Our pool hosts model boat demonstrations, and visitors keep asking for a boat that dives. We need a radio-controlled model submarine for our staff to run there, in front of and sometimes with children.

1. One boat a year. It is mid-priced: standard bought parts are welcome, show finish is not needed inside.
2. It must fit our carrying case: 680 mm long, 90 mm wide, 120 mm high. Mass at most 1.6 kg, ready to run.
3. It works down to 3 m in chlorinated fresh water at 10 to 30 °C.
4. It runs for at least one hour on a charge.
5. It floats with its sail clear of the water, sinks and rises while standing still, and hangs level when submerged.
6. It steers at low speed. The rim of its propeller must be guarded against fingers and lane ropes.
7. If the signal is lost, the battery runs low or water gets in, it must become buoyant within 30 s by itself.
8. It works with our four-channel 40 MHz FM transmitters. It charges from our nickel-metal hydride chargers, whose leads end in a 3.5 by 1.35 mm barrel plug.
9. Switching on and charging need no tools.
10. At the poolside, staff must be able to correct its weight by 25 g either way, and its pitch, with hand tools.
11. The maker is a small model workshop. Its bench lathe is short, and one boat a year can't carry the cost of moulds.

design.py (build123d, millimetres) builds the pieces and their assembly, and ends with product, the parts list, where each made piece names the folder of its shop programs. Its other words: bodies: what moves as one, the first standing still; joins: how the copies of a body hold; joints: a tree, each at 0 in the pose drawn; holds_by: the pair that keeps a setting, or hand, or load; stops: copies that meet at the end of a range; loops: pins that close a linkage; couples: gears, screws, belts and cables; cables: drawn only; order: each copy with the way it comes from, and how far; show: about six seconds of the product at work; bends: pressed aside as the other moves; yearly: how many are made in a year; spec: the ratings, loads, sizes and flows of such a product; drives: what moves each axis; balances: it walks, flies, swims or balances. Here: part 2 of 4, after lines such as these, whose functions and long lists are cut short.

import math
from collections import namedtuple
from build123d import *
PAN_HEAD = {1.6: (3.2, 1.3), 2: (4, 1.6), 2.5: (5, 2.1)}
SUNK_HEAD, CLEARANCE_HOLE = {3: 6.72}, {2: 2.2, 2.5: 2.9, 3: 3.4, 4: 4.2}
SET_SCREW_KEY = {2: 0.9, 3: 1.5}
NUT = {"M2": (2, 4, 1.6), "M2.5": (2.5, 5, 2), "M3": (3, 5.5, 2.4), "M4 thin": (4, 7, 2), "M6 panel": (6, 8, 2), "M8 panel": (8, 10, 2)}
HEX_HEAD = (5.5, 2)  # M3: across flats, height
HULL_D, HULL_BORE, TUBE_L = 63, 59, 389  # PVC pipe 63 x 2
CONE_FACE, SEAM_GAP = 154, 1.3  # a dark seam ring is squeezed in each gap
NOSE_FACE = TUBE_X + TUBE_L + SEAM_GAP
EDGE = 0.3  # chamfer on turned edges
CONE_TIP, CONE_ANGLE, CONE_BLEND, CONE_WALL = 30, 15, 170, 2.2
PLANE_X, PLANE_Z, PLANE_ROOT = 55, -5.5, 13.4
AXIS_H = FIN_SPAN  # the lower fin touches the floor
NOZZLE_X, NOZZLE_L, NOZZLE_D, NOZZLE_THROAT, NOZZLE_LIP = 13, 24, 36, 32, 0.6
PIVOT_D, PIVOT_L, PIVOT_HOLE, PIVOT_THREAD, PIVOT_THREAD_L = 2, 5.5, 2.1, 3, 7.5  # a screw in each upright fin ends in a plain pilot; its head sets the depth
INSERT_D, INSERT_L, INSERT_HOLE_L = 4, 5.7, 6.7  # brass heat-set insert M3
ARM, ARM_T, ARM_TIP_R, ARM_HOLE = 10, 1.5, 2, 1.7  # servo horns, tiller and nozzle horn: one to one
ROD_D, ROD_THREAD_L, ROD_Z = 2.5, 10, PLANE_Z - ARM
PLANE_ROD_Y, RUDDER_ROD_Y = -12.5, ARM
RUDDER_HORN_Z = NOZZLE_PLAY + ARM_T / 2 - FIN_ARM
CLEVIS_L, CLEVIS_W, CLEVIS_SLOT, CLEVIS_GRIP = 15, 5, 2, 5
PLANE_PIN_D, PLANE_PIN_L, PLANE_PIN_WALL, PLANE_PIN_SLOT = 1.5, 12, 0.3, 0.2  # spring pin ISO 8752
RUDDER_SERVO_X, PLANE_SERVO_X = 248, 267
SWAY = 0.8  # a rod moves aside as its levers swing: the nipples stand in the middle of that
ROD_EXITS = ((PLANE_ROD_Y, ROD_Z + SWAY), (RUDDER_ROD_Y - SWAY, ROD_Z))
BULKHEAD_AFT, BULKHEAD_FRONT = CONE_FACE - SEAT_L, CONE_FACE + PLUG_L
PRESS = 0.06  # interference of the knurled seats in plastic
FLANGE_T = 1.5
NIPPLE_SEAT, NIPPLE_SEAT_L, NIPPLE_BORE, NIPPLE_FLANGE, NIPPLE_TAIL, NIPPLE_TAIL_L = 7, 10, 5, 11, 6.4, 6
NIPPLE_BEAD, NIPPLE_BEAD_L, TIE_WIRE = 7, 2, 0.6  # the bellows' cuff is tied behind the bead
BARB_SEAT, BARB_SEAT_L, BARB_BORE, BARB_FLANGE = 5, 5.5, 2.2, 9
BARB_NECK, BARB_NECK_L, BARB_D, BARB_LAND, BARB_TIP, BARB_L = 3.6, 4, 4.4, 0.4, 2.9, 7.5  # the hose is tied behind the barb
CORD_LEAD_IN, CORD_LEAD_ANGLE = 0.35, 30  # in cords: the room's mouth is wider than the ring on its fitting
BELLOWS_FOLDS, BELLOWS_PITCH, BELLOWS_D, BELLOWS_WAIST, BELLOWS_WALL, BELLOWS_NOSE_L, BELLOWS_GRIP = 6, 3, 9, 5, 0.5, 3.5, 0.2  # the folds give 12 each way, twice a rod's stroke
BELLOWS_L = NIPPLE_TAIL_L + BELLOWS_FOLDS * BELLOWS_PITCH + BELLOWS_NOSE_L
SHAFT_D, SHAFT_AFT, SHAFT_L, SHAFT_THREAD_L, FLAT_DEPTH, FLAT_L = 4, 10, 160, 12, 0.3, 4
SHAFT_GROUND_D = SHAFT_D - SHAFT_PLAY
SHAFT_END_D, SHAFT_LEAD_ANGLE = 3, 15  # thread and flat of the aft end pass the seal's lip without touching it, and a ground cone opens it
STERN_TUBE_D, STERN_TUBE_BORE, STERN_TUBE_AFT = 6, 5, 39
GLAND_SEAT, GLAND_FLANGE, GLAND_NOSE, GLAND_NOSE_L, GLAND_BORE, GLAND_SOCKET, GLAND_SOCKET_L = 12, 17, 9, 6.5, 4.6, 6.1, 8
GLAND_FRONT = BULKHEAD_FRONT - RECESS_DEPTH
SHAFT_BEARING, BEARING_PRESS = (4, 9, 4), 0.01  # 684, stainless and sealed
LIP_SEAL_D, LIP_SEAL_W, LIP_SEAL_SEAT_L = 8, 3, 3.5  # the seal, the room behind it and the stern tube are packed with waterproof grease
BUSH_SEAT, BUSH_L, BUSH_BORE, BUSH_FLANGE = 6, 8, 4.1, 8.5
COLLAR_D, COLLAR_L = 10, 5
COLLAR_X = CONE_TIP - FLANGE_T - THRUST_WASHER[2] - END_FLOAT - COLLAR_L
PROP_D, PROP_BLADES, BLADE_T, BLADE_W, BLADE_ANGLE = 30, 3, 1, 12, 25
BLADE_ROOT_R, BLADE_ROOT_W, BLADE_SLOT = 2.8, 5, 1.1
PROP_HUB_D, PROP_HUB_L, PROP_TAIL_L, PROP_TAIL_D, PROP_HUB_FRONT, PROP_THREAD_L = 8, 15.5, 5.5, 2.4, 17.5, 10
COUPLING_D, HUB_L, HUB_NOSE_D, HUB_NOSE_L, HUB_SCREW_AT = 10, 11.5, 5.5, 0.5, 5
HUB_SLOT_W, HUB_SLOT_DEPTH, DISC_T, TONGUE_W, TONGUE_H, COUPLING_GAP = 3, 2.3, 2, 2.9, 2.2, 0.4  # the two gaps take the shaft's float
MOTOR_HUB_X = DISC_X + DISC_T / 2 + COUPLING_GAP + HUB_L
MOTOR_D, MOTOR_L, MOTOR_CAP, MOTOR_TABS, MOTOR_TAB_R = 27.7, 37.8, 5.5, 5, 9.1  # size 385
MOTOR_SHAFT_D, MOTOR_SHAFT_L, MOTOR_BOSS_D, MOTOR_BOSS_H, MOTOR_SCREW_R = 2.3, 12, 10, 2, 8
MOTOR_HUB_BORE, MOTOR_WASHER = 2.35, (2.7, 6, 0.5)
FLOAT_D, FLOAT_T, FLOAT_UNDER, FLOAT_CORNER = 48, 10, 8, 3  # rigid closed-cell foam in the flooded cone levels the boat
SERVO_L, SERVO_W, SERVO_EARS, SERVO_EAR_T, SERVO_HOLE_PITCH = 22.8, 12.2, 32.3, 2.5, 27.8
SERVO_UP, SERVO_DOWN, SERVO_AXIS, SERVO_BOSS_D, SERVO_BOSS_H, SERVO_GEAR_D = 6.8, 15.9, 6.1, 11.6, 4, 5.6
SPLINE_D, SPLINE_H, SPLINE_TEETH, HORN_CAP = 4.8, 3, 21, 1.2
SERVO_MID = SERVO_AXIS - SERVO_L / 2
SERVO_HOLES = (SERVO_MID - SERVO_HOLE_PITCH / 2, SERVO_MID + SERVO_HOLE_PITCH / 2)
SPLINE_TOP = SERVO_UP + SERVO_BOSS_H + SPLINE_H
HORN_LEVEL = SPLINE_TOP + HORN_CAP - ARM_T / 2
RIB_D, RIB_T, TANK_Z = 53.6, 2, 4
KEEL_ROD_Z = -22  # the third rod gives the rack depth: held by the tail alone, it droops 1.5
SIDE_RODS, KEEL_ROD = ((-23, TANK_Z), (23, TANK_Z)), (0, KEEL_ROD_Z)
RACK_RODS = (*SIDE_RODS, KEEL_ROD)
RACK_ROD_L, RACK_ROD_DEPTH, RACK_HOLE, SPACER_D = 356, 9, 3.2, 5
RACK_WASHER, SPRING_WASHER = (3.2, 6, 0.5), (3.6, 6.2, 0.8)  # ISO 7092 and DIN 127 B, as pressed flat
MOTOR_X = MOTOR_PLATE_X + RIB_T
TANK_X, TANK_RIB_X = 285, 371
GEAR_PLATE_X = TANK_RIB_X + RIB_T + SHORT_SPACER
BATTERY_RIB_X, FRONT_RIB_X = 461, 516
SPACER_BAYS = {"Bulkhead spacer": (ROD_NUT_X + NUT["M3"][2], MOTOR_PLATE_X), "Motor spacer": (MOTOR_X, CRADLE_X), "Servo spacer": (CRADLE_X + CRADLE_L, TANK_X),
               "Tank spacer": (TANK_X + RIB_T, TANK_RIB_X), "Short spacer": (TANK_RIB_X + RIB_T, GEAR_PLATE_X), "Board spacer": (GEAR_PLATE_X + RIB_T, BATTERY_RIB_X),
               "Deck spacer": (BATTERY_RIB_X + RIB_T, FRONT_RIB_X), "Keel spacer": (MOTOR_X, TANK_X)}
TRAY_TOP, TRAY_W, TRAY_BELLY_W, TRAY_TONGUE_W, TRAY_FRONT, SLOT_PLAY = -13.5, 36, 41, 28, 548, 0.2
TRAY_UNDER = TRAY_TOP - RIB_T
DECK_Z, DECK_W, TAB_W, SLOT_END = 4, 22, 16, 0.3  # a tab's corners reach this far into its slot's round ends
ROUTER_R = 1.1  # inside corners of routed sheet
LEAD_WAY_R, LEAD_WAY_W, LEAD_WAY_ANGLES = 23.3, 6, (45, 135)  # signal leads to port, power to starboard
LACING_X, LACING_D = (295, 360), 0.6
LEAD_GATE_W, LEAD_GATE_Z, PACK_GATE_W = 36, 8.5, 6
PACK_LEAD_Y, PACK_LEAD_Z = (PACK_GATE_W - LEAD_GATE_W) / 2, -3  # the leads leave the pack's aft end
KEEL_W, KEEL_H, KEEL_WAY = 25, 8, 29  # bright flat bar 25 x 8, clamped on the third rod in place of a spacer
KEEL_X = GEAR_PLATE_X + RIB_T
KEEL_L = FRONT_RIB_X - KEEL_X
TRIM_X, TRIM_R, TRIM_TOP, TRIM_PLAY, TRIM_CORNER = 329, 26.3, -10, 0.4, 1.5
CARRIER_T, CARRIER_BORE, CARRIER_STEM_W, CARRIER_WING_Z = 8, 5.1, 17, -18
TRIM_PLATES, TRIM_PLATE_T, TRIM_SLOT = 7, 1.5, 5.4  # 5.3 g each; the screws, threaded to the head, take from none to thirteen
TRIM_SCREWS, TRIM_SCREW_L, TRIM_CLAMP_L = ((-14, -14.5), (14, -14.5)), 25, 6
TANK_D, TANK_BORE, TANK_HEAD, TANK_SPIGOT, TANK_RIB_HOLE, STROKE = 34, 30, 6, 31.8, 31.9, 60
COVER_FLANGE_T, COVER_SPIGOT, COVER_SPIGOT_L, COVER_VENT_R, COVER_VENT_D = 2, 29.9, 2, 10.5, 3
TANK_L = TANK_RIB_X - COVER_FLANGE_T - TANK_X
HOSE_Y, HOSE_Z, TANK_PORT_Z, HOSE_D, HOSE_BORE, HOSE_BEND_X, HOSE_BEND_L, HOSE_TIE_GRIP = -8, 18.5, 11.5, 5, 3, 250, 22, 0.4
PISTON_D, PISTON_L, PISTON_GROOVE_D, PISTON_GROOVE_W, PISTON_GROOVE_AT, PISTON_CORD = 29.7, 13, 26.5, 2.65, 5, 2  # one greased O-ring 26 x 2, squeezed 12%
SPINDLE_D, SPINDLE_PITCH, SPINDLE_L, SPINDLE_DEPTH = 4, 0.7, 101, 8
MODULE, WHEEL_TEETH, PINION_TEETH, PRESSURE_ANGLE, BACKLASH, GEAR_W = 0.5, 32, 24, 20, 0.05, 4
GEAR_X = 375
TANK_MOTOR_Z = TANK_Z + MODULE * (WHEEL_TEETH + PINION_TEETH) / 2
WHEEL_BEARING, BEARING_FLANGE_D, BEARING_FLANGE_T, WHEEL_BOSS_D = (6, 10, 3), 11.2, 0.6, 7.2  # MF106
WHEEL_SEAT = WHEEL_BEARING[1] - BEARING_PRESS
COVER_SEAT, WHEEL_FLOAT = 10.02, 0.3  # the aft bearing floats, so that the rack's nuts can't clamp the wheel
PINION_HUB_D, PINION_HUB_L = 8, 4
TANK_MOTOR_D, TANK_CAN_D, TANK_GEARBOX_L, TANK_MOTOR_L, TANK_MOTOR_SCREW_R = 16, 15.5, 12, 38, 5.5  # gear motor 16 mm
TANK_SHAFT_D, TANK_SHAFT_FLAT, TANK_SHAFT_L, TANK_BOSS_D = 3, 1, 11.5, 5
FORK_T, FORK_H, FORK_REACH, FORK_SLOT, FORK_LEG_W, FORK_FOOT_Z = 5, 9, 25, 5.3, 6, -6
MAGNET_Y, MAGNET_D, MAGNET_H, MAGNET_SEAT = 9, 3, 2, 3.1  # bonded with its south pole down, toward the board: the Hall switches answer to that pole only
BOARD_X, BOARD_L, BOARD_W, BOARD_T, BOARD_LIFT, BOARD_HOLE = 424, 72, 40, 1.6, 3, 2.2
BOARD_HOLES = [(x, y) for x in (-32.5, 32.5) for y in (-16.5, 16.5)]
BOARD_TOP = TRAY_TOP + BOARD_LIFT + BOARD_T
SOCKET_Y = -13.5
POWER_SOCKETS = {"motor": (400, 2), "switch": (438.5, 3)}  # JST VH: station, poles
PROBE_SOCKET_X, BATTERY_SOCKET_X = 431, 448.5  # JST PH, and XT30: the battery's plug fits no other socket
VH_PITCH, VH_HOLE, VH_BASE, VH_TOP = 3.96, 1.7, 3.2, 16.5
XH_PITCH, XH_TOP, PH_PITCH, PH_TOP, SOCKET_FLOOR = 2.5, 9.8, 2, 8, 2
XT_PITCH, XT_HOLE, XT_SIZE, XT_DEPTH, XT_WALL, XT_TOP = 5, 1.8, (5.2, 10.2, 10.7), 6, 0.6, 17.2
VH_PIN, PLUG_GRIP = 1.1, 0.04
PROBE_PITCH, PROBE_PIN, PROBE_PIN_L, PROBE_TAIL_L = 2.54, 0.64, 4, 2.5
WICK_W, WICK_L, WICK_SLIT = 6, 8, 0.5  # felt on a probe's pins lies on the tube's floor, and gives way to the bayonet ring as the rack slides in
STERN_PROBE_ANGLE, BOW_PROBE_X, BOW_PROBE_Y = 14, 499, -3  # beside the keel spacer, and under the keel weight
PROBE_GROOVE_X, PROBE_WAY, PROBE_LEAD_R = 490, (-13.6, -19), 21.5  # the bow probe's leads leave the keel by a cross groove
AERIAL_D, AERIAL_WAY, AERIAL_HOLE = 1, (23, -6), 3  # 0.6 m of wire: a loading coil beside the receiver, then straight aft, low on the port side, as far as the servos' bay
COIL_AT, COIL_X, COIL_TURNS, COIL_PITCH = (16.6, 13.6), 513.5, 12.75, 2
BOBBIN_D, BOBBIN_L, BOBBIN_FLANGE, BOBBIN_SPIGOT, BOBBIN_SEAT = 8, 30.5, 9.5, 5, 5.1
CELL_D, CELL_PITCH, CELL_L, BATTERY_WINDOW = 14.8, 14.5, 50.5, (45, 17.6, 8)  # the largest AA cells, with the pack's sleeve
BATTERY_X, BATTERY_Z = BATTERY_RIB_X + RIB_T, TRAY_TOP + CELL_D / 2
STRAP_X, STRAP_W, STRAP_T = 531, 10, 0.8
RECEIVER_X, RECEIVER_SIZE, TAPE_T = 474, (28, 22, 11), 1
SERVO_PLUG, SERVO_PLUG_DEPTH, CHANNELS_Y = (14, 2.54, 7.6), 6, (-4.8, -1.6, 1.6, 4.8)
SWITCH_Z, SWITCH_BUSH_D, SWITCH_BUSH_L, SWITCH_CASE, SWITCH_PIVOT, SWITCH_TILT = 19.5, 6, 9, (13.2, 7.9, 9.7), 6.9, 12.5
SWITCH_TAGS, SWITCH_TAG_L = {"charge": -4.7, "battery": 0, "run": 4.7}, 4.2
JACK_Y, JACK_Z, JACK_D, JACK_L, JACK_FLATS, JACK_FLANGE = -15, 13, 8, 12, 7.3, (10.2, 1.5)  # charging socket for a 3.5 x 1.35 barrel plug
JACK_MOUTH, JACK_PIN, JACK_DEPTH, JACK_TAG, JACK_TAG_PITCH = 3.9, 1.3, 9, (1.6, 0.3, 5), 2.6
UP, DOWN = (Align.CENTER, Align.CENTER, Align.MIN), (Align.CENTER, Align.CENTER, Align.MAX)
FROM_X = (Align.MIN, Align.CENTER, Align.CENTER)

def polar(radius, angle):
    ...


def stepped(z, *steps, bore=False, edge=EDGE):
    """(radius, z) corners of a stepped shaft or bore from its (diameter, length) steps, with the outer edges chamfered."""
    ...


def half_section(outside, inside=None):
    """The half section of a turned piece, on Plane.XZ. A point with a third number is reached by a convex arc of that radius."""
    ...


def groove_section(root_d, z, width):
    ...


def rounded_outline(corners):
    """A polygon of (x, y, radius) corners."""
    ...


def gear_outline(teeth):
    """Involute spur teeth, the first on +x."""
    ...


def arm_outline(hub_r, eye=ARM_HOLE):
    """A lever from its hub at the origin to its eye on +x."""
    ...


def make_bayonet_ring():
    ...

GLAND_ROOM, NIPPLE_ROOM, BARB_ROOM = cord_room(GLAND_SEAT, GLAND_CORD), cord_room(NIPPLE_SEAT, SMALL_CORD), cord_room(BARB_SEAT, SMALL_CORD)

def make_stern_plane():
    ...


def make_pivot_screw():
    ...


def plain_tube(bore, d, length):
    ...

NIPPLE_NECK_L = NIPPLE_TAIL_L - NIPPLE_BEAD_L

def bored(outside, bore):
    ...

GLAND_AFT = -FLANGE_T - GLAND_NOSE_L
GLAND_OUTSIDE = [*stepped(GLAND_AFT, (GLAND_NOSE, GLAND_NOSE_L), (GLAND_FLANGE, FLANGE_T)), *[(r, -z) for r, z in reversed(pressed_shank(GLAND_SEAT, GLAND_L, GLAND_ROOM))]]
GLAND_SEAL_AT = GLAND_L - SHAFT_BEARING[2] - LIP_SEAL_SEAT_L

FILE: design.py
GLAND_INSIDE = stepped(GLAND_AFT, (GLAND_SOCKET, GLAND_SOCKET_L), (GLAND_BORE, GLAND_SEAL_AT - GLAND_AFT - GLAND_SOCKET_L),
                       (LIP_SEAL_D, LIP_SEAL_SEAT_L), (SHAFT_BEARING[1] - BEARING_PRESS, SHAFT_BEARING[2]), bore=True, edge=0.15)
STERN_TUBE_L = BULKHEAD_AFT + GLAND_AFT + GLAND_SOCKET_L - STERN_TUBE_AFT
BUSH_OUTSIDE = stepped(-FLANGE_T, (BUSH_FLANGE, FLANGE_T), (BUSH_SEAT + PRESS, BUSH_L))
SHAFT_END_L = CONE_TIP - FLANGE_T - SHAFT_AFT
SHAFT_LEAD_L = (SHAFT_GROUND_D - SHAFT_END_D) / 2 / math.tan(math.radians(SHAFT_LEAD_ANGLE))
SHAFT_OUTSIDE = [*stepped(0, (SHAFT_END_D, SHAFT_END_L), edge=0.4)[:2], (SHAFT_END_D / 2, SHAFT_END_L), (SHAFT_GROUND_D / 2, SHAFT_END_L + SHAFT_LEAD_L),
                 *stepped(0, (SHAFT_GROUND_D, SHAFT_L), edge=0.5)[2:]]
COLLAR_FLAT, HUB_FLAT = SHAFT_END_D / 2 - FLAT_DEPTH, SHAFT_D / 2 - FLAT_DEPTH
SHAFT_FLATS = ((COLLAR_FLAT, COLLAR_X + COLLAR_L / 2 - SHAFT_AFT), (HUB_FLAT, GLAND_FRONT + HUB_SCREW_AT - SHAFT_AFT))
COLLAR_OUTSIDE = stepped(0, (COLLAR_D, COLLAR_L))
HUB_OUTSIDE = stepped(0, (HUB_NOSE_D, HUB_NOSE_L), (COUPLING_D, HUB_L - HUB_NOSE_L), edge=0.2)
DISC_OUTSIDE = stepped(-DISC_T / 2 - TONGUE_H, (COUPLING_D, DISC_T + 2 * TONGUE_H))
PROP_HUB_OUTSIDE = [(PROP_TAIL_D / 2, 0), (PROP_HUB_D / 2, PROP_TAIL_L, PROP_HUB_D), *stepped(0, (PROP_HUB_D, PROP_HUB_L))[2:]]
BLADE_AT = PROP_HUB_L - PROP_HUB_FRONT + NOZZLE_X
# Each blade's own plane on the hub: y along its radius, x along its chord. Left-handed, so that running ahead tightens the hub's thread.
BLADE_PLACES = [Rot(Z=360 * k / PROP_BLADES) * Pos(Z=BLADE_AT) * Rot(Y=-BLADE_ANGLE) for k in range(PROP_BLADES)]


def make_stern_gland():
    with BuildPart() as gland:
        revolve(half_section(GLAND_OUTSIDE, GLAND_INSIDE), Axis.Z)
    return gland.part


def make_stern_tube():
    return plain_tube(STERN_TUBE_BORE, STERN_TUBE_D, STERN_TUBE_L)


def make_trim_float():
    with BuildPart() as trim_float:
        with BuildSketch() as outline:
            Circle(FLOAT_D / 2)
            with Locations((0, -FLOAT_UNDER)):
                Rectangle(2 * FLOAT_D, FLOAT_D, align=(Align.CENTER, Align.MAX), mode=Mode.SUBTRACT)
            fillet(outline.vertices().group_by(Axis.Y)[0], FLOAT_CORNER)
        extrude(amount=FLOAT_T)
        Hole(GLAND_SOCKET / 2)
    return trim_float.part


def make_stern_bush():
    return bored(BUSH_OUTSIDE, BUSH_BORE)


def make_propeller_shaft():
    with BuildPart() as shaft:
        revolve(half_section(SHAFT_OUTSIDE), Axis.Z)
        with Locations(*[(flat, 0, z) for flat, z in SHAFT_FLATS]):
            Box(SHAFT_D, SHAFT_D, FLAT_L, align=FROM_X, mode=Mode.SUBTRACT)
    return shaft.part


def make_thrust_collar():
    with BuildPart() as collar:
        add(bored(COLLAR_OUTSIDE, SHAFT_END_D))
        with Locations(Plane((0, 0, COLLAR_L / 2), z_dir=(1, 0, 0))):
            Cylinder(3 / 2, COLLAR_D, align=UP, mode=Mode.SUBTRACT)
    return collar.part


def make_coupling_hub(bore):
    with BuildPart() as hub:
        add(bored(HUB_OUTSIDE, bore))
        with Locations((0, 0, HUB_L)):
            Box(2 * COUPLING_D, HUB_SLOT_W, HUB_SLOT_DEPTH, align=DOWN, mode=Mode.SUBTRACT)
        with Locations(Plane((0, 0, HUB_SCREW_AT), z_dir=(1, 0, 0))):
            Cylinder(3 / 2, COUPLING_D, align=UP, mode=Mode.SUBTRACT)
    return hub.part


def make_shaft_hub():
    return make_coupling_hub(SHAFT_D)


def make_motor_hub():
    return make_coupling_hub(MOTOR_HUB_BORE)


def make_coupling_disc():
    with BuildPart() as disc:
        revolve(half_section(DISC_OUTSIDE), Axis.Z)
        for way, turn in ((-1, 0), (1, 90)):  # a tongue on each face, square to the other
            with BuildSketch(Plane.XY.offset(way * DISC_T / 2)):
                Circle(COUPLING_D)
                Rectangle(3 * COUPLING_D, TONGUE_W, rotation=turn, mode=Mode.SUBTRACT)
            extrude(amount=way * TONGUE_H, mode=Mode.SUBTRACT)
    return disc.part


def make_propeller_hub():
    with BuildPart() as hub:
        revolve(half_section(PROP_HUB_OUTSIDE), Axis.Z)
        with Locations((0, 0, PROP_HUB_L)):
            Hole(SHAFT_END_D / 2, PROP_THREAD_L)
        with Locations(*[place * Pos(Y=BLADE_ROOT_R + PROP_HUB_D / 2) for place in BLADE_PLACES]):
            Box(2 * PROP_HUB_D, PROP_HUB_D, BLADE_SLOT, mode=Mode.SUBTRACT)
    return hub.part


def make_propeller_blade():
    centre = Vector(0, (PROP_D - BLADE_W) / 2)
    root = Vector(BLADE_ROOT_W / 2, BLADE_ROOT_R)
    edge = centre + (root - centre).normalized().rotate(Axis.Z, math.degrees(math.acos(BLADE_W / 2 / (root - centre).length))) * BLADE_W / 2
    with BuildPart() as blade:
        with BuildSketch():
            with BuildLine():
                Polyline((-edge.X, edge.Y), (-root.X, root.Y), root, edge)
                ThreePointArc(edge, (0, PROP_D / 2), (-edge.X, edge.Y))
            make_face()
        extrude(amount=BLADE_T / 2, both=True)
    return blade.part


# ======== Rack

def rib_outline(lead_ways=True, aerial=True):
    """A rib seen from the bow: rod holes, open ways for the leads, and a hole for the aerial."""
    with BuildSketch() as rib:
        Circle(RIB_D / 2)
        for angle in LEAD_WAY_ANGLES if lead_ways else ():
            with Locations(polar(LEAD_WAY_R + LEAD_WAY_W, angle)):
                SlotCenterToCenter(2 * LEAD_WAY_W, LEAD_WAY_W, rotation=angle, mode=Mode.SUBTRACT)
        with Locations(*RACK_RODS):
            Circle(RACK_HOLE / 2, mode=Mode.SUBTRACT)
        if aerial:
            with Locations(AERIAL_WAY):
                Circle(AERIAL_HOLE / 2, mode=Mode.SUBTRACT)
    return rib.sketch


def tab_slot(under, width=TAB_W):
    """The slot for the tab of a sheet that lies on that level."""
    with BuildSketch() as slot:
        with Locations((0, under + RIB_T / 2)):
            SlotCenterToCenter(width - 2 * SLOT_END, RIB_T + SLOT_PLAY)
    return slot.sketch


def make_motor_plate():
    with BuildPart() as plate:
        extrude(rib_outline(lead_ways=False, aerial=False), RIB_T)
        Hole(MOTOR_BOSS_D / 2 + 0.1)
        with Locations((0, MOTOR_SCREW_R), (0, -MOTOR_SCREW_R)):
            Hole(CLEARANCE_HOLE[2.5] / 2)
        with Locations(*ROD_EXITS, (HOSE_Y, HOSE_Z)):
            Hole(HOSE_D / 2 + 1)
    return plate.part


def make_tank_rib():
    with BuildPart() as rib:
        extrude(rib_outline(), RIB_T)
        with Locations((0, TANK_Z)):
            Hole(TANK_RIB_HOLE / 2)
    return rib.part


def make_gear_plate():
    with BuildPart() as plate:
        extrude(rib_outline(), RIB_T)
        extrude(tab_slot(TRAY_UNDER), RIB_T, mode=Mode.SUBTRACT)
        with Locations((0, TANK_Z)):
            Hole(WHEEL_SEAT / 2)
        with Locations((0, TANK_MOTOR_Z)):
            Hole(TANK_BOSS_D / 2 + 0.05)
            with GridLocations(2 * TANK_MOTOR_SCREW_R, 0, 2, 1):
                Hole(CLEARANCE_HOLE[2] / 2)
    return plate.part


def make_battery_rib():
    with BuildPart() as rib:
        extrude(rib_outline(lead_ways=False), RIB_T)
        extrude(tab_slot(DECK_Z), RIB_T, mode=Mode.SUBTRACT)
        with BuildSketch():  # guides for the tray, and a way for the keel and the bow probe's lead
            add(tab_slot(TRAY_UNDER, TRAY_W))
            with Locations((0, TRAY_TOP - RIB_T / 2)):
                Rectangle(KEEL_WAY, RIB_D, align=(Align.CENTER, Align.MAX))
        extrude(amount=RIB_T, mode=Mode.SUBTRACT)
        with BuildSketch():  # open gate for the leads and their plugs, deeper to starboard for the battery's
            with Locations((0, LEAD_GATE_Z + RIB_D / 2)):
                RectangleRounded(LEAD_GATE_W, RIB_D, 3)
            with Locations((PACK_LEAD_Y, PACK_LEAD_Z + RIB_D / 2)):
                SlotCenterToCenter(RIB_D, PACK_GATE_W, rotation=90)
        extrude(amount=RIB_T, mode=Mode.SUBTRACT)
    return rib.part


def make_front_rib():
    with BuildPart() as rib:
        extrude(rib_outline(lead_ways=False, aerial=False), RIB_T)
        extrude(tab_slot(DECK_Z), RIB_T, mode=Mode.SUBTRACT)
        with BuildSketch():  # the battery slides out through this window
            with Locations((0, TRAY_UNDER - SLOT_PLAY / 2 + BATTERY_WINDOW[1] / 2)):
                RectangleRounded(*BATTERY_WINDOW)
        extrude(amount=RIB_T, mode=Mode.SUBTRACT)
        with Locations((0, SWITCH_Z)):
            Hole(SWITCH_BUSH_D / 2 + 0.1)
        with Locations((JACK_Y, JACK_Z)):
            Hole(JACK_D / 2 + 0.1)
        with Locations(COIL_AT):
            Hole(BOBBIN_SEAT / 2)
    return rib.part


BOBBIN_OUTSIDE = stepped(-BOBBIN_L - FLANGE_T, (BOBBIN_FLANGE, FLANGE_T), (BOBBIN_D, BOBBIN_L), (BOBBIN_SPIGOT, RIB_T))


def make_aerial_bobbin():
    with BuildPart() as bobbin:
        revolve(half_section(BOBBIN_OUTSIDE), Axis.Z)
    return bobbin.part


def make_probe_wick():
    """Its two slits grip the probe's pins."""
    with BuildPart() as wick:
        with BuildSketch():
            with Locations(((WICK_W - PROBE_PITCH) / 2, 0)):
                RectangleRounded(WICK_W, WICK_W, 0.5)
            with Locations((PROBE_PIN / 2, 0)):
                with GridLocations(0, PROBE_PITCH, 1, 2):
                    Rectangle(WICK_W, WICK_SLIT, align=(Align.MAX, Align.CENTER), mode=Mode.SUBTRACT)
        extrude(amount=WICK_L)
    return wick.part


def strip_outline(*lengths):
    """A strip along x from its (from, to, width) lengths, with the cutter's relief in each inside corner."""
    with BuildSketch() as strip:
        for start, end, width in lengths:
            with Locations((start, 0)):
                Rectangle(end - start, width, align=(Align.MIN, Align.CENTER))
        for (_, x, before), (_, _, after) in zip(lengths, lengths[1:]):
            with Locations((x + math.copysign(ROUTER_R, before - after), 0)):
                with GridLocations(0, min(before, after), 1, 2):
                    Circle(ROUTER_R, mode=Mode.SUBTRACT)
    return strip.sketch


def make_tray():
    belly = GEAR_PLATE_X + RIB_T + SLOT_PLAY / 2, BATTERY_RIB_X - SLOT_PLAY / 2
    tongue = BATTERY_RIB_X + 4 * RIB_T
    with BuildPart() as tray:
        extrude(strip_outline((GEAR_PLATE_X - 1, belly[0], TAB_W), (*belly, TRAY_BELLY_W), (belly[1], tongue, TRAY_W), (tongue, TRAY_FRONT, TRAY_TONGUE_W)), RIB_T)
        with Locations(*[(BOARD_X + x, y) for x, y in BOARD_HOLES]):
            Hole(BOARD_HOLE / 2)
    return tray.part


def make_receiver_deck():
    aft, fore = BATTERY_RIB_X + RIB_T + SLOT_PLAY / 2, FRONT_RIB_X - SLOT_PLAY / 2
    with BuildPart() as deck:
        extrude(strip_outline((BATTERY_RIB_X - 1, aft, TAB_W), (aft, fore, DECK_W), (fore, FRONT_RIB_X + RIB_T + 1, TAB_W)), RIB_T)
    return deck.part


def make_spacer(name):
    start, end = SPACER_BAYS[name]
    return plain_tube(RACK_HOLE, SPACER_D, end - start)


KEEL_GROOVE_AT = KEEL_ROD_Z + RACK_HOLE / 2 - TRAY_UNDER


def make_keel_weight():
    with BuildPart() as weight:
        Box(KEEL_L, KEEL_W, KEEL_H, align=DOWN)
        with Locations((0, 0, KEEL_GROOVE_AT)):
            Box(KEEL_L, RACK_HOLE, KEEL_H, align=DOWN, mode=Mode.SUBTRACT)  # it lies astride the rod, under the tray
        with Locations((PROBE_GROOVE_X - KEEL_X - KEEL_L / 2, 0, KEEL_GROOVE_AT)):
            Box(RACK_HOLE, KEEL_W, KEEL_H, align=DOWN, mode=Mode.SUBTRACT)  # way for the bow probe's leads
    return weight.part


def trim_outline():
    """Seen from the bow: it passes the bayonet rings, and cups the tank so that it can't swing on its spacer."""
    with BuildSketch() as outline:
        Circle(TRIM_R)
        with Locations((0, TRIM_TOP)):
            Rectangle(RIB_D, RIB_D, align=(Align.CENTER, Align.MIN), mode=Mode.SUBTRACT)
        with Locations((0, TANK_Z)):
            Circle(TANK_D / 2 + TRIM_PLAY, mode=Mode.SUBTRACT)
        fillet(outline.vertices().group_by(Axis.Y)[-1], TRIM_CORNER)
    return outline.sketch


def make_trim_carrier():
    with BuildPart() as carrier:
        with BuildSketch():
            add(trim_outline())
            with Locations(*[(way * (CARRIER_STEM_W + RIB_D) / 2, CARRIER_WING_Z - RIB_D / 2) for way in (1, -1)]):
                RectangleRounded(RIB_D, RIB_D, TRIM_CORNER, mode=Mode.SUBTRACT)  # flats for the clamp screw
        extrude(amount=CARRIER_T)
        with Locations(KEEL_ROD):
            Hole(CARRIER_BORE / 2)
        with Locations(*TRIM_SCREWS):
            Hole(3 / 2)
        with Locations(Plane((*KEEL_ROD, CARRIER_T / 2), z_dir=(1, 0, 0))):
            Cylinder(3 / 2, CARRIER_STEM_W, align=UP, mode=Mode.SUBTRACT)
    return carrier.part


def make_trim_plate():
    with BuildPart() as plate:
        with BuildSketch():
            add(trim_outline())
            with Locations((0, KEEL_ROD_Z / 2)):
                SlotCenterToCenter(-KEEL_ROD_Z, TRIM_SLOT, rotation=90, mode=Mode.SUBTRACT)  # it goes over the spacer from below
            with Locations(*TRIM_SCREWS):
                Circle(CLEARANCE_HOLE[3] / 2, mode=Mode.SUBTRACT)
        extrude(amount=TRIM_PLATE_T)
    return plate.part


# ======== Piston tank

TANK_OUTSIDE = stepped(0, (TANK_SPIGOT, RIB_T), (TANK_D, TANK_L - RIB_T))
TANK_INSIDE = [(0, 0), (0, TANK_HEAD), (TANK_BORE / 2, TANK_HEAD), (TANK_BORE / 2, TANK_L - 2), (TANK_BORE / 2 + 0.7, TANK_L)]
TANK_PORT = (HOSE_Y, TANK_PORT_Z - TANK_Z)
COVER_OUTSIDE = stepped(-COVER_SPIGOT_L, (COVER_SPIGOT, COVER_SPIGOT_L), (TANK_D, COVER_FLANGE_T), (TANK_SPIGOT, RIB_T))
PISTON_OUTSIDE = stepped(0, (PISTON_D, PISTON_L), edge=0.5)
PISTON_THREAD_L = SPINDLE_DEPTH + 2.5
WHEEL_AFT = TANK_RIB_X + RIB_T + WHEEL_FLOAT + BEARING_FLANGE_T  # the wheel's shoulders lie on the bearings' inner rings
WHEEL_FORE = GEAR_PLATE_X - BEARING_FLANGE_T
JOURNAL = (WHEEL_BEARING[0] + BEARING_PRESS / 2, WHEEL_BEARING[2])  # k5
WHEEL_OUTSIDE = stepped(WHEEL_AFT - JOURNAL[1] - GEAR_X, JOURNAL, (WHEEL_BOSS_D, GEAR_X - WHEEL_AFT), (MODULE * (WHEEL_TEETH + 2), GEAR_W),
                        (WHEEL_BOSS_D, WHEEL_FORE - GEAR_X - GEAR_W), JOURNAL, edge=0.15)
PINION_OUTSIDE = stepped(-PINION_HUB_L, (PINION_HUB_D, PINION_HUB_L), (MODULE * (PINION_TEETH + 2), GEAR_W), edge=0.15)


def make_tank_cylinder():
    with BuildPart() as cylinder:
        revolve(half_section(TANK_OUTSIDE, TANK_INSIDE), Axis.Z)
        with Locations(Plane((*TANK_PORT, 0), z_dir=(0, 0, -1))):
            Hole(BARB_SEAT / 2, TANK_HEAD + 1)
            CounterSinkHole(BARB_ROOM.d / 2, BARB_ROOM.mouth / 2, BARB_ROOM.depth, 2 * CORD_LEAD_ANGLE)
    return cylinder.part


def make_tank_cover():
    with BuildPart() as cover:
        add(bored(COVER_OUTSIDE, COVER_SEAT))
        with PolarLocations(COVER_VENT_R, 2):
            Hole(COVER_VENT_D / 2)  # the air behind the piston breathes here
    return cover.part


def make_piston():
    with BuildPart() as piston:
        revolve(half_section(PISTON_OUTSIDE), Axis.Z)
        revolve(groove_section(PISTON_GROOVE_D, PISTON_GROOVE_AT, PISTON_GROOVE_W), Axis.Z, mode=Mode.SUBTRACT)
        with Locations((0, 0, PISTON_L)):
            Hole(SPINDLE_D / 2, PISTON_THREAD_L)
    return piston.part


def spur_gear(outside, teeth, bore):
    with BuildPart() as gear:
        add(bored(outside, bore))
        with BuildSketch():
            Circle(MODULE * teeth)
            add(gear_outline(teeth), mode=Mode.SUBTRACT)
        extrude(amount=GEAR_W, mode=Mode.SUBTRACT)
    return gear.part


def make_nut_wheel():
    return spur_gear(WHEEL_OUTSIDE, WHEEL_TEETH, SPINDLE_D)


def make_pinion():
    with BuildPart() as pinion:
        add(spur_gear(PINION_OUTSIDE, PINION_TEETH, TANK_SHAFT_D))
        with Locations(Plane((0, 0, -PINION_HUB_L / 2), z_dir=(1, 0, 0))):
            Cylinder(2 / 2, PINION_HUB_D, align=UP, mode=Mode.SUBTRACT)
    return pinion.part


def make_guide_fork():
    half, foot, leg = FORK_H / 2, FORK_FOOT_Z - TANK_Z, (MAGNET_Y - FORK_LEG_W / 2, MAGNET_Y + FORK_LEG_W / 2)
    with BuildPart() as fork:
        extrude(rounded_outline([(-half, half, 4), (-half, -half, 4), (leg[0], -half, 2), (leg[0], foot, 0.5), (leg[1], foot, 0.5),
                                 (leg[1], -half, 2), (FORK_REACH, -half, 0.5), (FORK_REACH, half, 0.5)]), FORK_T, dir=(0, 0, 1))
        Hole(CLEARANCE_HOLE[4] / 2)
        with BuildSketch():  # slides along the port spacer, so that the spindle can't turn
            with Locations((SIDE_RODS[1][0] + FORK_SLOT - 0.3, 0)):
                SlotCenterToCenter(2 * FORK_SLOT, FORK_SLOT)
        extrude(amount=FORK_T, mode=Mode.SUBTRACT)
        with Locations(Plane((MAGNET_Y, foot, FORK_T / 2), z_dir=(0, -1, 0))):
            Hole(MAGNET_SEAT / 2, MAGNET_H)
    return fork.part


def make_control_board():
    with BuildPart() as board:
        with BuildSketch():
            Rectangle(BOARD_L, BOARD_W)
            with Locations(*BOARD_HOLES):
                Circle(BOARD_HOLE / 2, mode=Mode.SUBTRACT)
            for x, poles, pitch, hole in [*[(*socket, VH_PITCH, VH_HOLE) for socket in POWER_SOCKETS.values()], (BATTERY_SOCKET_X, 2, XT_PITCH, XT_HOLE)]:
                with Locations((x - BOARD_X, SOCKET_Y)):
                    with GridLocations(0, pitch, 1, poles):
                        Circle(hole / 2, mode=Mode.SUBTRACT)
        extrude(amount=BOARD_T)
    return board.part


# ======== Bought: fasteners, seals and bearings

def make_pan_screw(d, length):
    head_d, head_h = PAN_HEAD[d]
    with BuildPart() as screw:
        revolve(half_section([*stepped(-length, (d, length), edge=0.12 * d)[:2], (d / 2, 0), (head_d / 2, 0), (head_d / 2, 0.45 * head_h), (0.3 * head_d, head_h, head_h)]), Axis.Z)
        with Locations((0, 0, head_h)):
            for turn in (0, 90):
                Box(0.5 * head_d, 0.12 * head_d, 0.6 * head_h, rotation=(0, 0, turn), align=DOWN, mode=Mode.SUBTRACT)
    return screw.part


def make_tapping_screw(d, length):
    head_d, head_h = 1.9 * d, 0.83 * d
    with BuildPart() as screw:
        revolve(half_section([(0.1 * d, -length), (d / 2, 0.8 * d - length), (d / 2, 0), (head_d / 2, 0), (head_d / 2, 0.55 * head_h), (0.34 * head_d, head_h)]), Axis.Z)
        with Locations((0, 0, head_h)):
            for turn in (0, 90):
                Box(0.5 * head_d, 0.12 * head_d, 0.5 * head_h, rotation=(0, 0, turn), align=DOWN, mode=Mode.SUBTRACT)
    return screw.part


def make_sunk_screw(d, length):
    head_d = SUNK_HEAD[d]
    with BuildPart() as screw:
        revolve(half_section([*stepped(-length, (d, length), edge=0.1 * d)[:2], (d / 2, (d - head_d) / 2), (head_d / 2, 0)]), Axis.Z)
        with BuildSketch():
            RegularPolygon((d - 1) / 2, 6, major_radius=False)
        extrude(amount=-0.44 * d, mode=Mode.SUBTRACT)
    return screw.part


def make_hexagon_screw(length):
    flats, height = HEX_HEAD
    corner, bevel = flats / math.sqrt(3) + 0.01, 0.06 * flats
    with BuildPart() as screw:
        with BuildSketch():
            RegularPolygon(flats / 2, 6, major_radius=False)
        extrude(amount=height)
        revolve(half_section([(0.49 * flats, 0), (corner, bevel), (corner, height - bevel), (0.49 * flats, height)]), Axis.Z, mode=Mode.INTERSECT)
        revolve(half_section([*stepped(-length, (3, length), edge=0.36)[:2], (3 / 2, 0)]), Axis.Z)
    return screw.part


def make_set_screw(d, length):
    with BuildPart() as screw:
        revolve(half_section([*stepped(-length, (d, length), edge=0.12 * d)[:2], (d / 2, 0)]), Axis.Z)
        with BuildSketch():
            RegularPolygon(SET_SCREW_KEY[d] / 2, 6, major_radius=False)
        extrude(amount=-0.39 * length, mode=Mode.SUBTRACT)
    return screw.part


def make_nut(size):
    d, flats, height = NUT[size]
    corner, bevel = flats / math.sqrt(3) + 0.01, 0.06 * flats
    with BuildPart() as nut:
        with BuildSketch():
            RegularPolygon(flats / 2, 6, major_radius=False)
            Circle(d / 2, mode=Mode.SUBTRACT)
        extrude(amount=height)
        revolve(half_section([(0.49 * flats, 0), (corner, bevel), (corner, height - bevel), (0.49 * flats, height)]), Axis.Z, mode=Mode.INTERSECT)
    return nut.part


def make_insert():
    with BuildPart() as insert:
        Cylinder(INSERT_D / 2, INSERT_L, align=DOWN)
        Hole(PIVOT_THREAD / 2)
    return insert.part


def make_spring_washer():
    bore, d, thick = SPRING_WASHER
    with BuildPart() as washer:
        add(plain_tube(bore, d, thick))
        with Locations(Location((d / 2, 0, thick / 2), (30, 0, 0))):
            Box(d / 2, 0.25, 4 * thick, mode=Mode.SUBTRACT)  # the slanting split
    return washer.part


def make_spring_pin():
    with BuildPart() as pin:
        add(bored(stepped(0, (PLANE_PIN_D, PLANE_PIN_L), edge=0.15), PLANE_PIN_D - 2 * PLANE_PIN_WALL))
        Box(PLANE_PIN_D, PLANE_PIN_SLOT, PLANE_PIN_L, align=(Align.MIN, Align.CENTER, Align.MIN), mode=Mode.SUBTRACT)
    return pin.part


def make_pin(d, length, start=0, edge=0.2):
    with BuildPart() as pin:
        revolve(half_section(stepped(start, (d, length), edge=edge)), Axis.Z)
    return pin.part


def make_o_ring(bore, cord):
    with BuildPart() as ring:
        Torus((bore + cord) / 2, cord / 2)
    return ring.part


def make_inner_ring(bore, d, width):
    with BuildPart() as ring:
        revolve(half_section(stepped(0, (bore + 0.32 * (d - bore), width), edge=0), stepped(0, (bore, width), bore=True, edge=0.15)), Axis.Z)
    return ring.part


def make_outer_ring(bore, d, width, flanged=False):
    steps = [(BEARING_FLANGE_D, BEARING_FLANGE_T), (d, width - BEARING_FLANGE_T)] if flanged else [(d, width)]
    with BuildPart() as ring:
        revolve(half_section(stepped(0, *steps, edge=0.15 if flanged else EDGE), stepped(0, (bore + 0.32 * (d - bore) + 0.1, width), bore=True, edge=0)), Axis.Z)
    return ring.part

def make_lip_seal():
    """The air side lies on z = 0; the lip and its spring face the water."""
    r, h, w = SHAFT_GROUND_D / 2, (LIP_SEAL_D - SHAFT_GROUND_D) / 2, LIP_SEAL_W
    outside = [(0.9, 0), (1, 0.1), (1, 0.9), (0.9, 1), (0.75, 1), (0.72, 0.3), (0.42, 0.3), (0.5, 0.9)]
    inside = [(0.3, 0), (0.28, 0.3), (0, 0.72), (0.3, 0.92)]
    with BuildPart() as seal:
        revolve(half_section(*[[(r + a * h, b * w) for a, b in side] for side in (outside, inside)]), Axis.Z)
    return seal.part


def make_bellows():
    nose_r = (ROD_D - BELLOWS_GRIP) / 2
    inside = [(NIPPLE_TAIL / 2, 0), (NIPPLE_TAIL / 2, NIPPLE_NECK_L - 1), (NIPPLE_BEAD / 2, NIPPLE_NECK_L), (NIPPLE_BEAD / 2, NIPPLE_TAIL_L)]  # the cuff, stretched on
    for k in range(BELLOWS_FOLDS):
        z = NIPPLE_TAIL_L + k * BELLOWS_PITCH
        waist = nose_r if k == BELLOWS_FOLDS - 1 else BELLOWS_WAIST / 2 - BELLOWS_WALL
        inside += [(BELLOWS_D / 2 - BELLOWS_WALL, z + BELLOWS_PITCH / 2), (waist, z + BELLOWS_PITCH)]
    inside.append((nose_r, BELLOWS_L))
    with BuildPart() as bellows:
        revolve(half_section([(r + BELLOWS_WALL * (2 if r == nose_r else 1), z) for r, z in inside], inside), Axis.Z)
    return bellows.part


def hose_outside(bore_r):
    """The hose's outer radius where it is stretched to that bore."""
    return math.sqrt(bore_r**2 + (HOSE_D**2 - HOSE_BORE**2) / 4)


def make_hose():
    start, end, drop = BULKHEAD_FRONT + FLANGE_T, TANK_X - FLANGE_T, TANK_PORT_Z - HOSE_Z
    bend = HOSE_BEND_X - start
    inside = [(BARB_NECK / 2, 0), (BARB_NECK / 2, BARB_NECK_L - 1), (BARB_D / 2, BARB_NECK_L), (BARB_D / 2, BARB_NECK_L + BARB_LAND), (HOSE_BORE / 2, BARB_L)]
    cuff = half_section([(hose_outside(r), z) for r, z in inside], inside)  # stretched over a barb
    with BuildPart() as hose:
        with BuildLine():
            Line((BARB_L, 0, 0), (bend, 0, 0))
            down = TangentArc((bend, 0, 0), (bend + HOSE_BEND_L / 2, 0, drop / 2), tangent=(1, 0, 0))
            level = TangentArc(down @ 1, (bend + HOSE_BEND_L, 0, drop), tangent=down % 1)
            Line(level @ 1, (end - start - BARB_L, 0, drop))
        with BuildSketch(Plane.YZ.offset(BARB_L)):
            Circle(HOSE_D / 2)
            Circle(HOSE_BORE / 2, mode=Mode.SUBTRACT)
        sweep()
        for origin, way in (((0, 0, 0), 1), ((end - start, 0, drop), -1)):
            revolve(Plane(origin, x_dir=(0, 1, 0), z_dir=(way, 0, 0)) * cuff, Axis(origin, (1, 0, 0)))
    return hose.part


def make_clevis():
    """Its screw lies on z and is tapped into the lower cheek; the rod screws in from +x."""
    with BuildPart() as clevis:
        with BuildSketch():
            with Locations((CLEVIS_W / 2, 0)):
                SlotCenterToCenter(CLEVIS_W, CLEVIS_W)
        extrude(amount=CLEVIS_W / 2, both=True)
        with Locations(Plane((CLEVIS_L, 0, 0), z_dir=(1, 0, 0))):
            Cylinder(CLEVIS_W / 2 - 0.2, CLEVIS_L - CLEVIS_W, align=DOWN)
            Hole(ROD_D / 2, CLEVIS_GRIP + 2)
        Box(2.6 * CLEVIS_W, 2 * CLEVIS_W, CLEVIS_SLOT, mode=Mode.SUBTRACT)
        Hole(1.6 / 2)
        Cylinder(ARM_HOLE / 2, CLEVIS_W, align=UP, mode=Mode.SUBTRACT)
    return clevis.part


# ======== Bought: motors and servos

def make_motor():
    with BuildPart() as motor:
        Cylinder(MOTOR_D / 2, MOTOR_L - MOTOR_CAP, align=DOWN)
        fillet(motor.faces().sort_by(Axis.Z)[-1].edges(), 0.9)
        Cylinder(MOTOR_BOSS_D / 2, MOTOR_BOSS_H, align=UP)
        with Locations((0, 0, -MOTOR_L)):
            Cylinder(MOTOR_D / 2 - 0.5, MOTOR_CAP, align=UP)  # end cap
            Cylinder(MOTOR_BOSS_D / 2, MOTOR_TABS / 2, align=DOWN)  # rear bearing
            with PolarLocations(MOTOR_TAB_R, 2):
                Box(0.4, 2.8, MOTOR_TABS, align=DOWN)  # terminals
        Hole(MOTOR_SHAFT_D / 2 + 0.02, MOTOR_BOSS_H + 1)
        with PolarLocations(MOTOR_SCREW_R, 2):
            Hole(2.5 / 2, 3)
    return motor.part


def make_capacitor(tab_r, tab_z, can_r, can_z, disc_r, disc_z):
    """A 100 nF disc from a brush terminal to the can, in its motor's coordinates."""
    lead_r = 0.25
    with BuildPart() as capacitor:
        with BuildLine():
            FilletPolyline((tab_r + 0.2, 0, tab_z), (can_r + lead_r, 0, tab_z), (can_r + lead_r, 0, can_z), radius=1)
        with BuildSketch(Plane((tab_r + 0.2, 0, tab_z), z_dir=(1, 0, 0))):
            Circle(lead_r)
        sweep()
        with Locations(Plane((disc_r, 0, disc_z), z_dir=(1, 0, 0))):
            Cylinder(2, 1.8, align=UP)
    return capacitor.part


def make_suppressor():
    return make_capacitor(MOTOR_TAB_R, -MOTOR_L - MOTOR_TABS / 2, MOTOR_D / 2, MOTOR_CAP + 3 - MOTOR_L, MOTOR_D / 2 - 0.3, MOTOR_CAP / 3 - MOTOR_L)


def make_tank_suppressor():
    return make_capacitor(TANK_MOTOR_SCREW_R, -TANK_MOTOR_L - 2, TANK_CAN_D / 2, 5 - TANK_MOTOR_L, TANK_MOTOR_SCREW_R + 0.6, -TANK_MOTOR_L - 2.2)


def make_tank_motor():
    with BuildPart() as motor:
        Cylinder(TANK_MOTOR_D / 2, TANK_GEARBOX_L, align=DOWN)
        with BuildSketch():
            Circle(TANK_CAN_D / 2)
            Rectangle(TANK_MOTOR_D, 0.75 * TANK_MOTOR_D, mode=Mode.INTERSECT)
        extrude(amount=-TANK_MOTOR_L)
        Cylinder(TANK_BOSS_D / 2, RIB_T, align=UP)
        with Locations((0, 0, -TANK_MOTOR_L)):
            Cylinder(TANK_BOSS_D / 2, 1, align=DOWN)  # rear bearing
            with PolarLocations(TANK_MOTOR_SCREW_R, 2):
                Box(0.4, 1.8, 3, align=DOWN)  # terminals
        Hole(TANK_SHAFT_D / 2 + 0.02, 4)
        with PolarLocations(TANK_MOTOR_SCREW_R, 2):
            Hole(2 / 2, 3)
    return motor.part


def make_tank_motor_shaft():
    with BuildPart() as shaft:
        add(make_pin(TANK_SHAFT_D, TANK_SHAFT_L + 3.9, -3.9))
        with Locations((TANK_SHAFT_FLAT, 0, 3)):
            Box(TANK_SHAFT_D, TANK_SHAFT_D, TANK_SHAFT_L, align=(Align.MIN, Align.CENTER, Align.MIN), mode=Mode.SUBTRACT)
    return shaft.part


def make_servo_case():
    height = SERVO_UP + SERVO_DOWN
    with BuildPart() as case:
        with Locations((SERVO_MID, 0, SERVO_UP)):
            Box(SERVO_L, SERVO_W, height, align=DOWN)
        fillet(case.edges().filter_by(Axis.Z), 0.6)
        with BuildSketch():
            with Locations((SERVO_MID, 0)):
                RectangleRounded(SERVO_EARS, SERVO_W, 1)
            with Locations(*[(x, 0) for x in SERVO_HOLES]):
                Circle(2 / 2, mode=Mode.SUBTRACT)
        extrude(amount=SERVO_EAR_T)
        with Locations((0, 0, SERVO_UP)):
            Cylinder(SERVO_BOSS_D / 2, SERVO_BOSS_H, align=UP)
        with Locations((-SERVO_BOSS_D / 2 - 0.8, 0, SERVO_UP)):
            Cylinder(SERVO_GEAR_D / 2, SERVO_BOSS_H, align=UP)
        with Locations((0, 0, SERVO_UP + SERVO_BOSS_H)):
            Hole(SPLINE_D / 2 + 0.05, 2)
    return case.part


def spline_outline():
    with BuildSketch() as spline:
        Polygon(*[polar(SPLINE_D / 2 - 0.25 * (k % 2), 180 * k / SPLINE_TEETH) for k in range(2 * SPLINE_TEETH)], align=None)
    return spline.sketch


def make_servo_output():
    with BuildPart() as output:
        with Locations((0, 0, SPLINE_TOP - SPLINE_H - 2)):
            Cylinder(SPLINE_D / 2, 2.4, align=UP)
        extrude(Pos(Z=SPLINE_TOP) * spline_outline(), SPLINE_H, dir=(0, 0, -1))
        with Locations((0, 0, SPLINE_TOP)):
            Hole(2 / 2, SPLINE_H + 1)
    return output.part


def make_servo_horn():
    hub_r = SPLINE_D / 2 + HORN_CAP
    with BuildPart() as horn:
        extrude(Pos(Z=HORN_LEVEL) * arm_outline(hub_r - 0.4), ARM_T / 2, both=True)
        with Locations((0, 0, SPLINE_TOP + HORN_CAP)):
            Cylinder(hub_r, SPLINE_H + HORN_CAP - 0.5, align=DOWN)
        extrude(Pos(Z=SPLINE_TOP) * spline_outline(), SPLINE_H, dir=(0, 0, -1), mode=Mode.SUBTRACT)
        Hole(CLEARANCE_HOLE[2] / 2, 2 * SPLINE_TOP)
    return horn.part


# ======== Bought: electrics

def make_power_socket(poles):
    with BuildPart() as socket:
        Box(7, poles * VH_PITCH, VH_BASE, align=UP)
        with Locations((4.25, 0, 0)):
            Box(1.5, (poles - 1) * VH_PITCH, 9.4, align=UP)  # the locking wall, which is also the key
        with GridLocations(0, VH_PITCH, 1, poles):
            Box(VH_PIN, VH_PIN, 10.9, align=UP)
    return socket.part


def make_power_plug(poles):
    with BuildPart() as plug:
        with Locations((0, 0, VH_BASE)):
            Box(7, poles * VH_PITCH, VH_TOP - VH_BASE, align=UP)
        chamfer(plug.edges().group_by(Axis.Z)[-1], 0.5)
        with GridLocations(0, VH_PITCH, 1, poles):
            Box(VH_PIN - PLUG_GRIP, VH_PIN - PLUG_GRIP, 11.5, align=UP, mode=Mode.SUBTRACT)
    return plug.part


def battery_plug_outline(inset=0):
    with BuildSketch() as outline:
        Rectangle(XT_SIZE[0] - 2 * inset, XT_SIZE[1] - 2 * inset)
        chamfer(outline.vertices().group_by(Axis.Y)[0], 1.2)  # key, at the minus pole
    return outline.sketch


def make_battery_socket():
    with BuildPart() as socket:
        extrude(battery_plug_outline(), XT_SIZE[2])
        extrude(Pos(Z=XT_SIZE[2]) * battery_plug_outline(XT_WALL), -XT_DEPTH, mode=Mode.SUBTRACT)
    return socket.part


def make_battery_plug():
    with BuildPart() as plug:
        extrude(Pos(Z=XT_SIZE[2]) * battery_plug_outline(), XT_TOP - XT_SIZE[2])
        extrude(Pos(Z=XT_SIZE[2]) * battery_plug_outline(XT_WALL - PLUG_GRIP / 2), -XT_DEPTH)
    return plug.part


def signal_plug_outline(series, poles, grip=0):
    pitch, width, *_ = series
    with BuildSketch() as outline:
        Rectangle(width - 1.65, poles * pitch + 0.7 + grip)
        with Locations((width / 2 - 0.5, 0)):
            Rectangle(1, 1)  # key
    return outline.sketch


def make_signal_socket(series, poles):
    pitch, width, height, top = series
    with BuildPart() as socket:
        Box(width, (poles + 1) * pitch - 0.1, height, align=UP)
        extrude(Pos(Z=SOCKET_FLOOR) * signal_plug_outline(series, poles), top, mode=Mode.SUBTRACT)
    return socket.part


def make_signal_plug(series, poles):
    with BuildPart() as plug:
        extrude(Pos(Z=SOCKET_FLOOR) * signal_plug_outline(series, poles, PLUG_GRIP), series[-1] - SOCKET_FLOOR)
    return plug.part


def servo_plug_outline(grip=0):
    with BuildSketch() as outline:
        Rectangle(SERVO_PLUG[1], SERVO_PLUG[2] + grip)
        chamfer(outline.vertices().group_by(Axis.X)[0], 0.6)  # key
    return outline.sketch


def make_servo_plug():
    with BuildPart() as plug:
        extrude(servo_plug_outline(PLUG_GRIP), SERVO_PLUG[0])
    return plug.part


def make_receiver():
    length, width, height = RECEIVER_SIZE
    with BuildPart() as receiver:
        with BuildSketch():
            RectangleRounded(width, height, 1)
        extrude(amount=length)
        for y in CHANNELS_Y:
            extrude(Pos(X=y) * servo_plug_outline(), SERVO_PLUG_DEPTH, mode=Mode.SUBTRACT)
        with Locations((0, height / 2, 0.6 * length)):
            Box(8, 2, 3.5)  # plug-in crystal
    return receiver.part


def make_tape():
    with BuildPart() as tape:
        Box(RECEIVER_SIZE[0], RECEIVER_SIZE[1] - 2, TAPE_T, align=(Align.MIN, Align.CENTER, Align.MIN))
    return tape.part


def make_leak_probe():
    """Its pins point along z, into the wick; the leads are soldered to their tails."""
    with BuildPart() as probe:
        Box(PROBE_PITCH, 2 * PROBE_PITCH, PROBE_PITCH, align=DOWN)
        with Locations((0, 0, PROBE_PIN_L)):
            with GridLocations(0, PROBE_PITCH, 1, 2):
                Box(PROBE_PIN, PROBE_PIN, PROBE_PIN_L + PROBE_PITCH + PROBE_TAIL_L, align=DOWN)
    return probe.part


def make_battery():
    """Three sticks of two AA cells, side by side in a shrunk sleeve."""
    with BuildPart() as battery:
        with BuildSketch():
            with GridLocations(CELL_PITCH, 0, 3, 1):
                Circle(CELL_D / 2)
            Rectangle(2 * CELL_D, 0.7 * CELL_D)
        extrude(amount=2 * CELL_L)
        chamfer(battery.edges().filter_by(Plane.XY), 0.5)
    return battery.part


def make_strap():
    with BuildPart() as strap:
        with BuildSketch(mode=Mode.PRIVATE) as bundle:
            side, foot = CELL_PITCH, (TRAY_TONGUE_W / 2, TRAY_UNDER - BATTERY_Z)
            centre, corner = Vector(side, 0), Vector(foot)
            touch = centre + (corner - centre).normalized().rotate(Axis.Z, math.degrees(math.acos(CELL_D / 2 / (corner - centre).length))) * CELL_D / 2
            SlotCenterToCenter(2 * side, CELL_D)
            Polygon((-touch.X, touch.Y), (-corner.X, corner.Y), corner, touch, align=None)
        with BuildSketch():
            offset(bundle.sketch, STRAP_T)
            add(bundle.sketch, mode=Mode.SUBTRACT)
        extrude(amount=STRAP_W)
    return strap.part


def make_lacing():
    """Three turns of twine round a spacer at the origin, and a loop round the leads on +x."""
    reach = math.dist(SIDE_RODS[1], polar(LEAD_WAY_R, LEAD_WAY_ANGLES[0]))
    with BuildPart() as lacing:
        with BuildSketch():
            with Locations((reach / 2, 0)):
                SlotCenterToCenter(reach, SPACER_D + 2 * LACING_D)
                SlotCenterToCenter(reach, SPACER_D, mode=Mode.SUBTRACT)
        extrude(amount=LACING_D)
        add(plain_tube(SPACER_D, SPACER_D + 2 * LACING_D, 3 * LACING_D))
    return lacing.part


def make_switch_body():
    length, width, depth = SWITCH_CASE
    with BuildPart() as switch:
        Box(length, width, depth, align=DOWN)
        Cylinder(SWITCH_BUSH_D / 2, SWITCH_BUSH_L, align=UP)
        with Locations((0, 0, SWITCH_PIVOT - 2.4)):
            Cylinder(2.2, SWITCH_BUSH_L, align=UP, mode=Mode.SUBTRACT)
        with Locations(*[(x, 0, -depth) for x in SWITCH_TAGS.values()]):
            Box(0.8, 2, SWITCH_TAG_L, align=DOWN)
    return switch.part


def make_switch_lever():
    reach = 11
    with BuildPart() as lever:
        with Locations(Location((0, 0, SWITCH_PIVOT), (0, -SWITCH_TILT, 0))):
            Sphere(2.15)
            Cone(1, 1.5, reach, align=UP)
            with Locations((0, 0, reach)):
                Sphere(1.5)
    return lever.part


def make_charging_socket():
    flange_d, flange_h = JACK_FLANGE
    with BuildPart() as socket:
        Cylinder(JACK_D / 2, JACK_L, align=DOWN)
        Box(JACK_D, JACK_FLATS, JACK_L, align=DOWN, mode=Mode.INTERSECT)
        Cylinder(flange_d / 2, flange_h, align=UP)
        chamfer(socket.edges().group_by(Axis.Z)[-1], 0.5)
        with Locations((0, 0, flange_h - JACK_DEPTH)):
            Cylinder(JACK_MOUTH / 2, JACK_DEPTH, align=UP, mode=Mode.SUBTRACT)
            Cylinder(JACK_PIN / 2, JACK_DEPTH - 1, align=UP)
        with Locations((0, 0, -JACK_L)):
            with GridLocations(0, JACK_TAG_PITCH, 1, 3):
                Box(*JACK_TAG, align=DOWN)  # sleeve, centre pin, and a break contact that isn't used
    return socket.part


# ======== Places

def point(x, y=0, z=0):
    return [x, y, AXIS_H + z]


def at(x, y=0, z=0):
    return Pos(*point(x, y, z))


def facing(x, y, z, z_dir, x_dir):
    return Plane(point(x, y, z), x_dir=x_dir, z_dir=z_dir).location


def ahead(x, y=0, z=0):
    """The piece's z points to the bow and its y up."""
    return facing(x, y, z, (1, 0, 0), (0, 1, 0))


def astern(x, y=0, z=0):
    """The piece's z points to the stern and its y up."""
    return facing(x, y, z, (-1, 0, 0), (0, -1, 0))


def on_board(x):
    return at(x, SOCKET_Y, BOARD_TOP)


def set_screw_place(z, tip_r, length):
    """A set screw along a hub's x, its tip on the shaft."""
    return Plane((tip_r + length, 0, z), z_dir=(1, 0, 0)).location


PLUG_PLACES = [ahead(CONE_FACE), astern(NOSE_FACE)]
SERVO_PLACES = [facing(RUDDER_SERVO_X, 0, ROD_Z + HORN_LEVEL, (0, 0, -1), (0, 1, 0)), facing(PLANE_SERVO_X, PLANE_ROD_Y + HORN_LEVEL, PLANE_Z, (0, -1, 0), (0, 0, -1))]
CLEVIS_PLACES = [facing(NOZZLE_X, RUDDER_ROD_Y, RUDDER_HORN_Z, (0, 0, -1), (1, 0, 0)), facing(RUDDER_SERVO_X, RUDDER_ROD_Y, ROD_Z, (0, 0, -1), (-1, 0, 0)),
                 facing(PLANE_X, PLANE_ROD_Y, ROD_Z, (0, -1, 0), (1, 0, 0)), facing(PLANE_SERVO_X, PLANE_ROD_Y, ROD_Z, (0, -1, 0), (-1, 0, 0))]
NIPPLE_PLACES = [astern(BULKHEAD_AFT, y, z) for y, z in ROD_EXITS]
BELLOWS_LEAN = math.degrees(SWAY / (BELLOWS_L - (NIPPLE_TAIL_L + BELLOWS_NOSE_L) / 2))  # from its nipple to its rod
BELLOWS_PLACES = [place * Pos(Z=FLANGE_T + NIPPLE_TAIL_L / 2) * lean * Pos(Z=-NIPPLE_TAIL_L / 2) for place, lean in zip(NIPPLE_PLACES, (Rot(X=BELLOWS_LEAN), Rot(Y=-BELLOWS_LEAN)))]
LACING_PLACES = [facing(x, *rod, (1, 0, 0), (0, *tuple(Vector(polar(LEAD_WAY_R, angle)) - Vector(rod))[:2])) for rod, angle in zip(SIDE_RODS[::-1], LEAD_WAY_ANGLES) for x in LACING_X]
BARB_PLACES = [ahead(BULKHEAD_FRONT, HOSE_Y, HOSE_Z), astern(TANK_X, HOSE_Y, TANK_PORT_Z)]
BEARING_PLACES = [astern(WHEEL_AFT, 0, TANK_Z), ahead(WHEEL_FORE, 0, TANK_Z)]
MOTOR_PLACE = astern(MOTOR_X) * Rot(Z=90)
MOTOR_HUB_PLACE = astern(MOTOR_HUB_X) * Rot(Z=90)
PROP_PLACE = ahead(PROP_HUB_FRONT - PROP_HUB_L)
TANK_MOTOR_PLACE = astern(GEAR_PLATE_X + RIB_T, 0, TANK_MOTOR_Z)
PINION_TURN = Rot(Z=90 + 180 / PINION_TEETH)  # a gap faces the wheel's top tooth
PINION_PLACE = astern(GEAR_X + GEAR_W, 0, TANK_MOTOR_Z) * PINION_TURN
STOCK_PLACE = facing(PLANE_X, 0, PLANE_Z, (0, -1, 0), (1, 0, 0))
BOARD_SCREW_PLACES = [at(BOARD_X + x, y, TRAY_TOP) for x, y in BOARD_HOLES]
# Each probe's -x side and its wick are bonded to a face: the stern one's to the motor plate, pins down, the bow one's under the keel weight, pins forward.
PROBE_PLACES = [at(0) * Rot(X=-STERN_PROBE_ANGLE) * Plane((MOTOR_X + PROBE_PITCH / 2, 0, WICK_L - HULL_BORE / 2), x_dir=(1, 0, 0), z_dir=(0, 0, -1)).location,
                facing(BOW_PROBE_X, BOW_PROBE_Y, TRAY_UNDER - KEEL_H - PROBE_PITCH / 2, (1, 0, 0), (0, 0, -1))]
PLUG_BACK = RECEIVER_X + SERVO_PLUG_DEPTH - SERVO_PLUG[0]

if __name__ == "__main__":
    ring, stern_plane, pivot_screw, m3_nut = make_bayonet_ring(), make_stern_plane(), make_pivot_screw(), make_nut("M3")
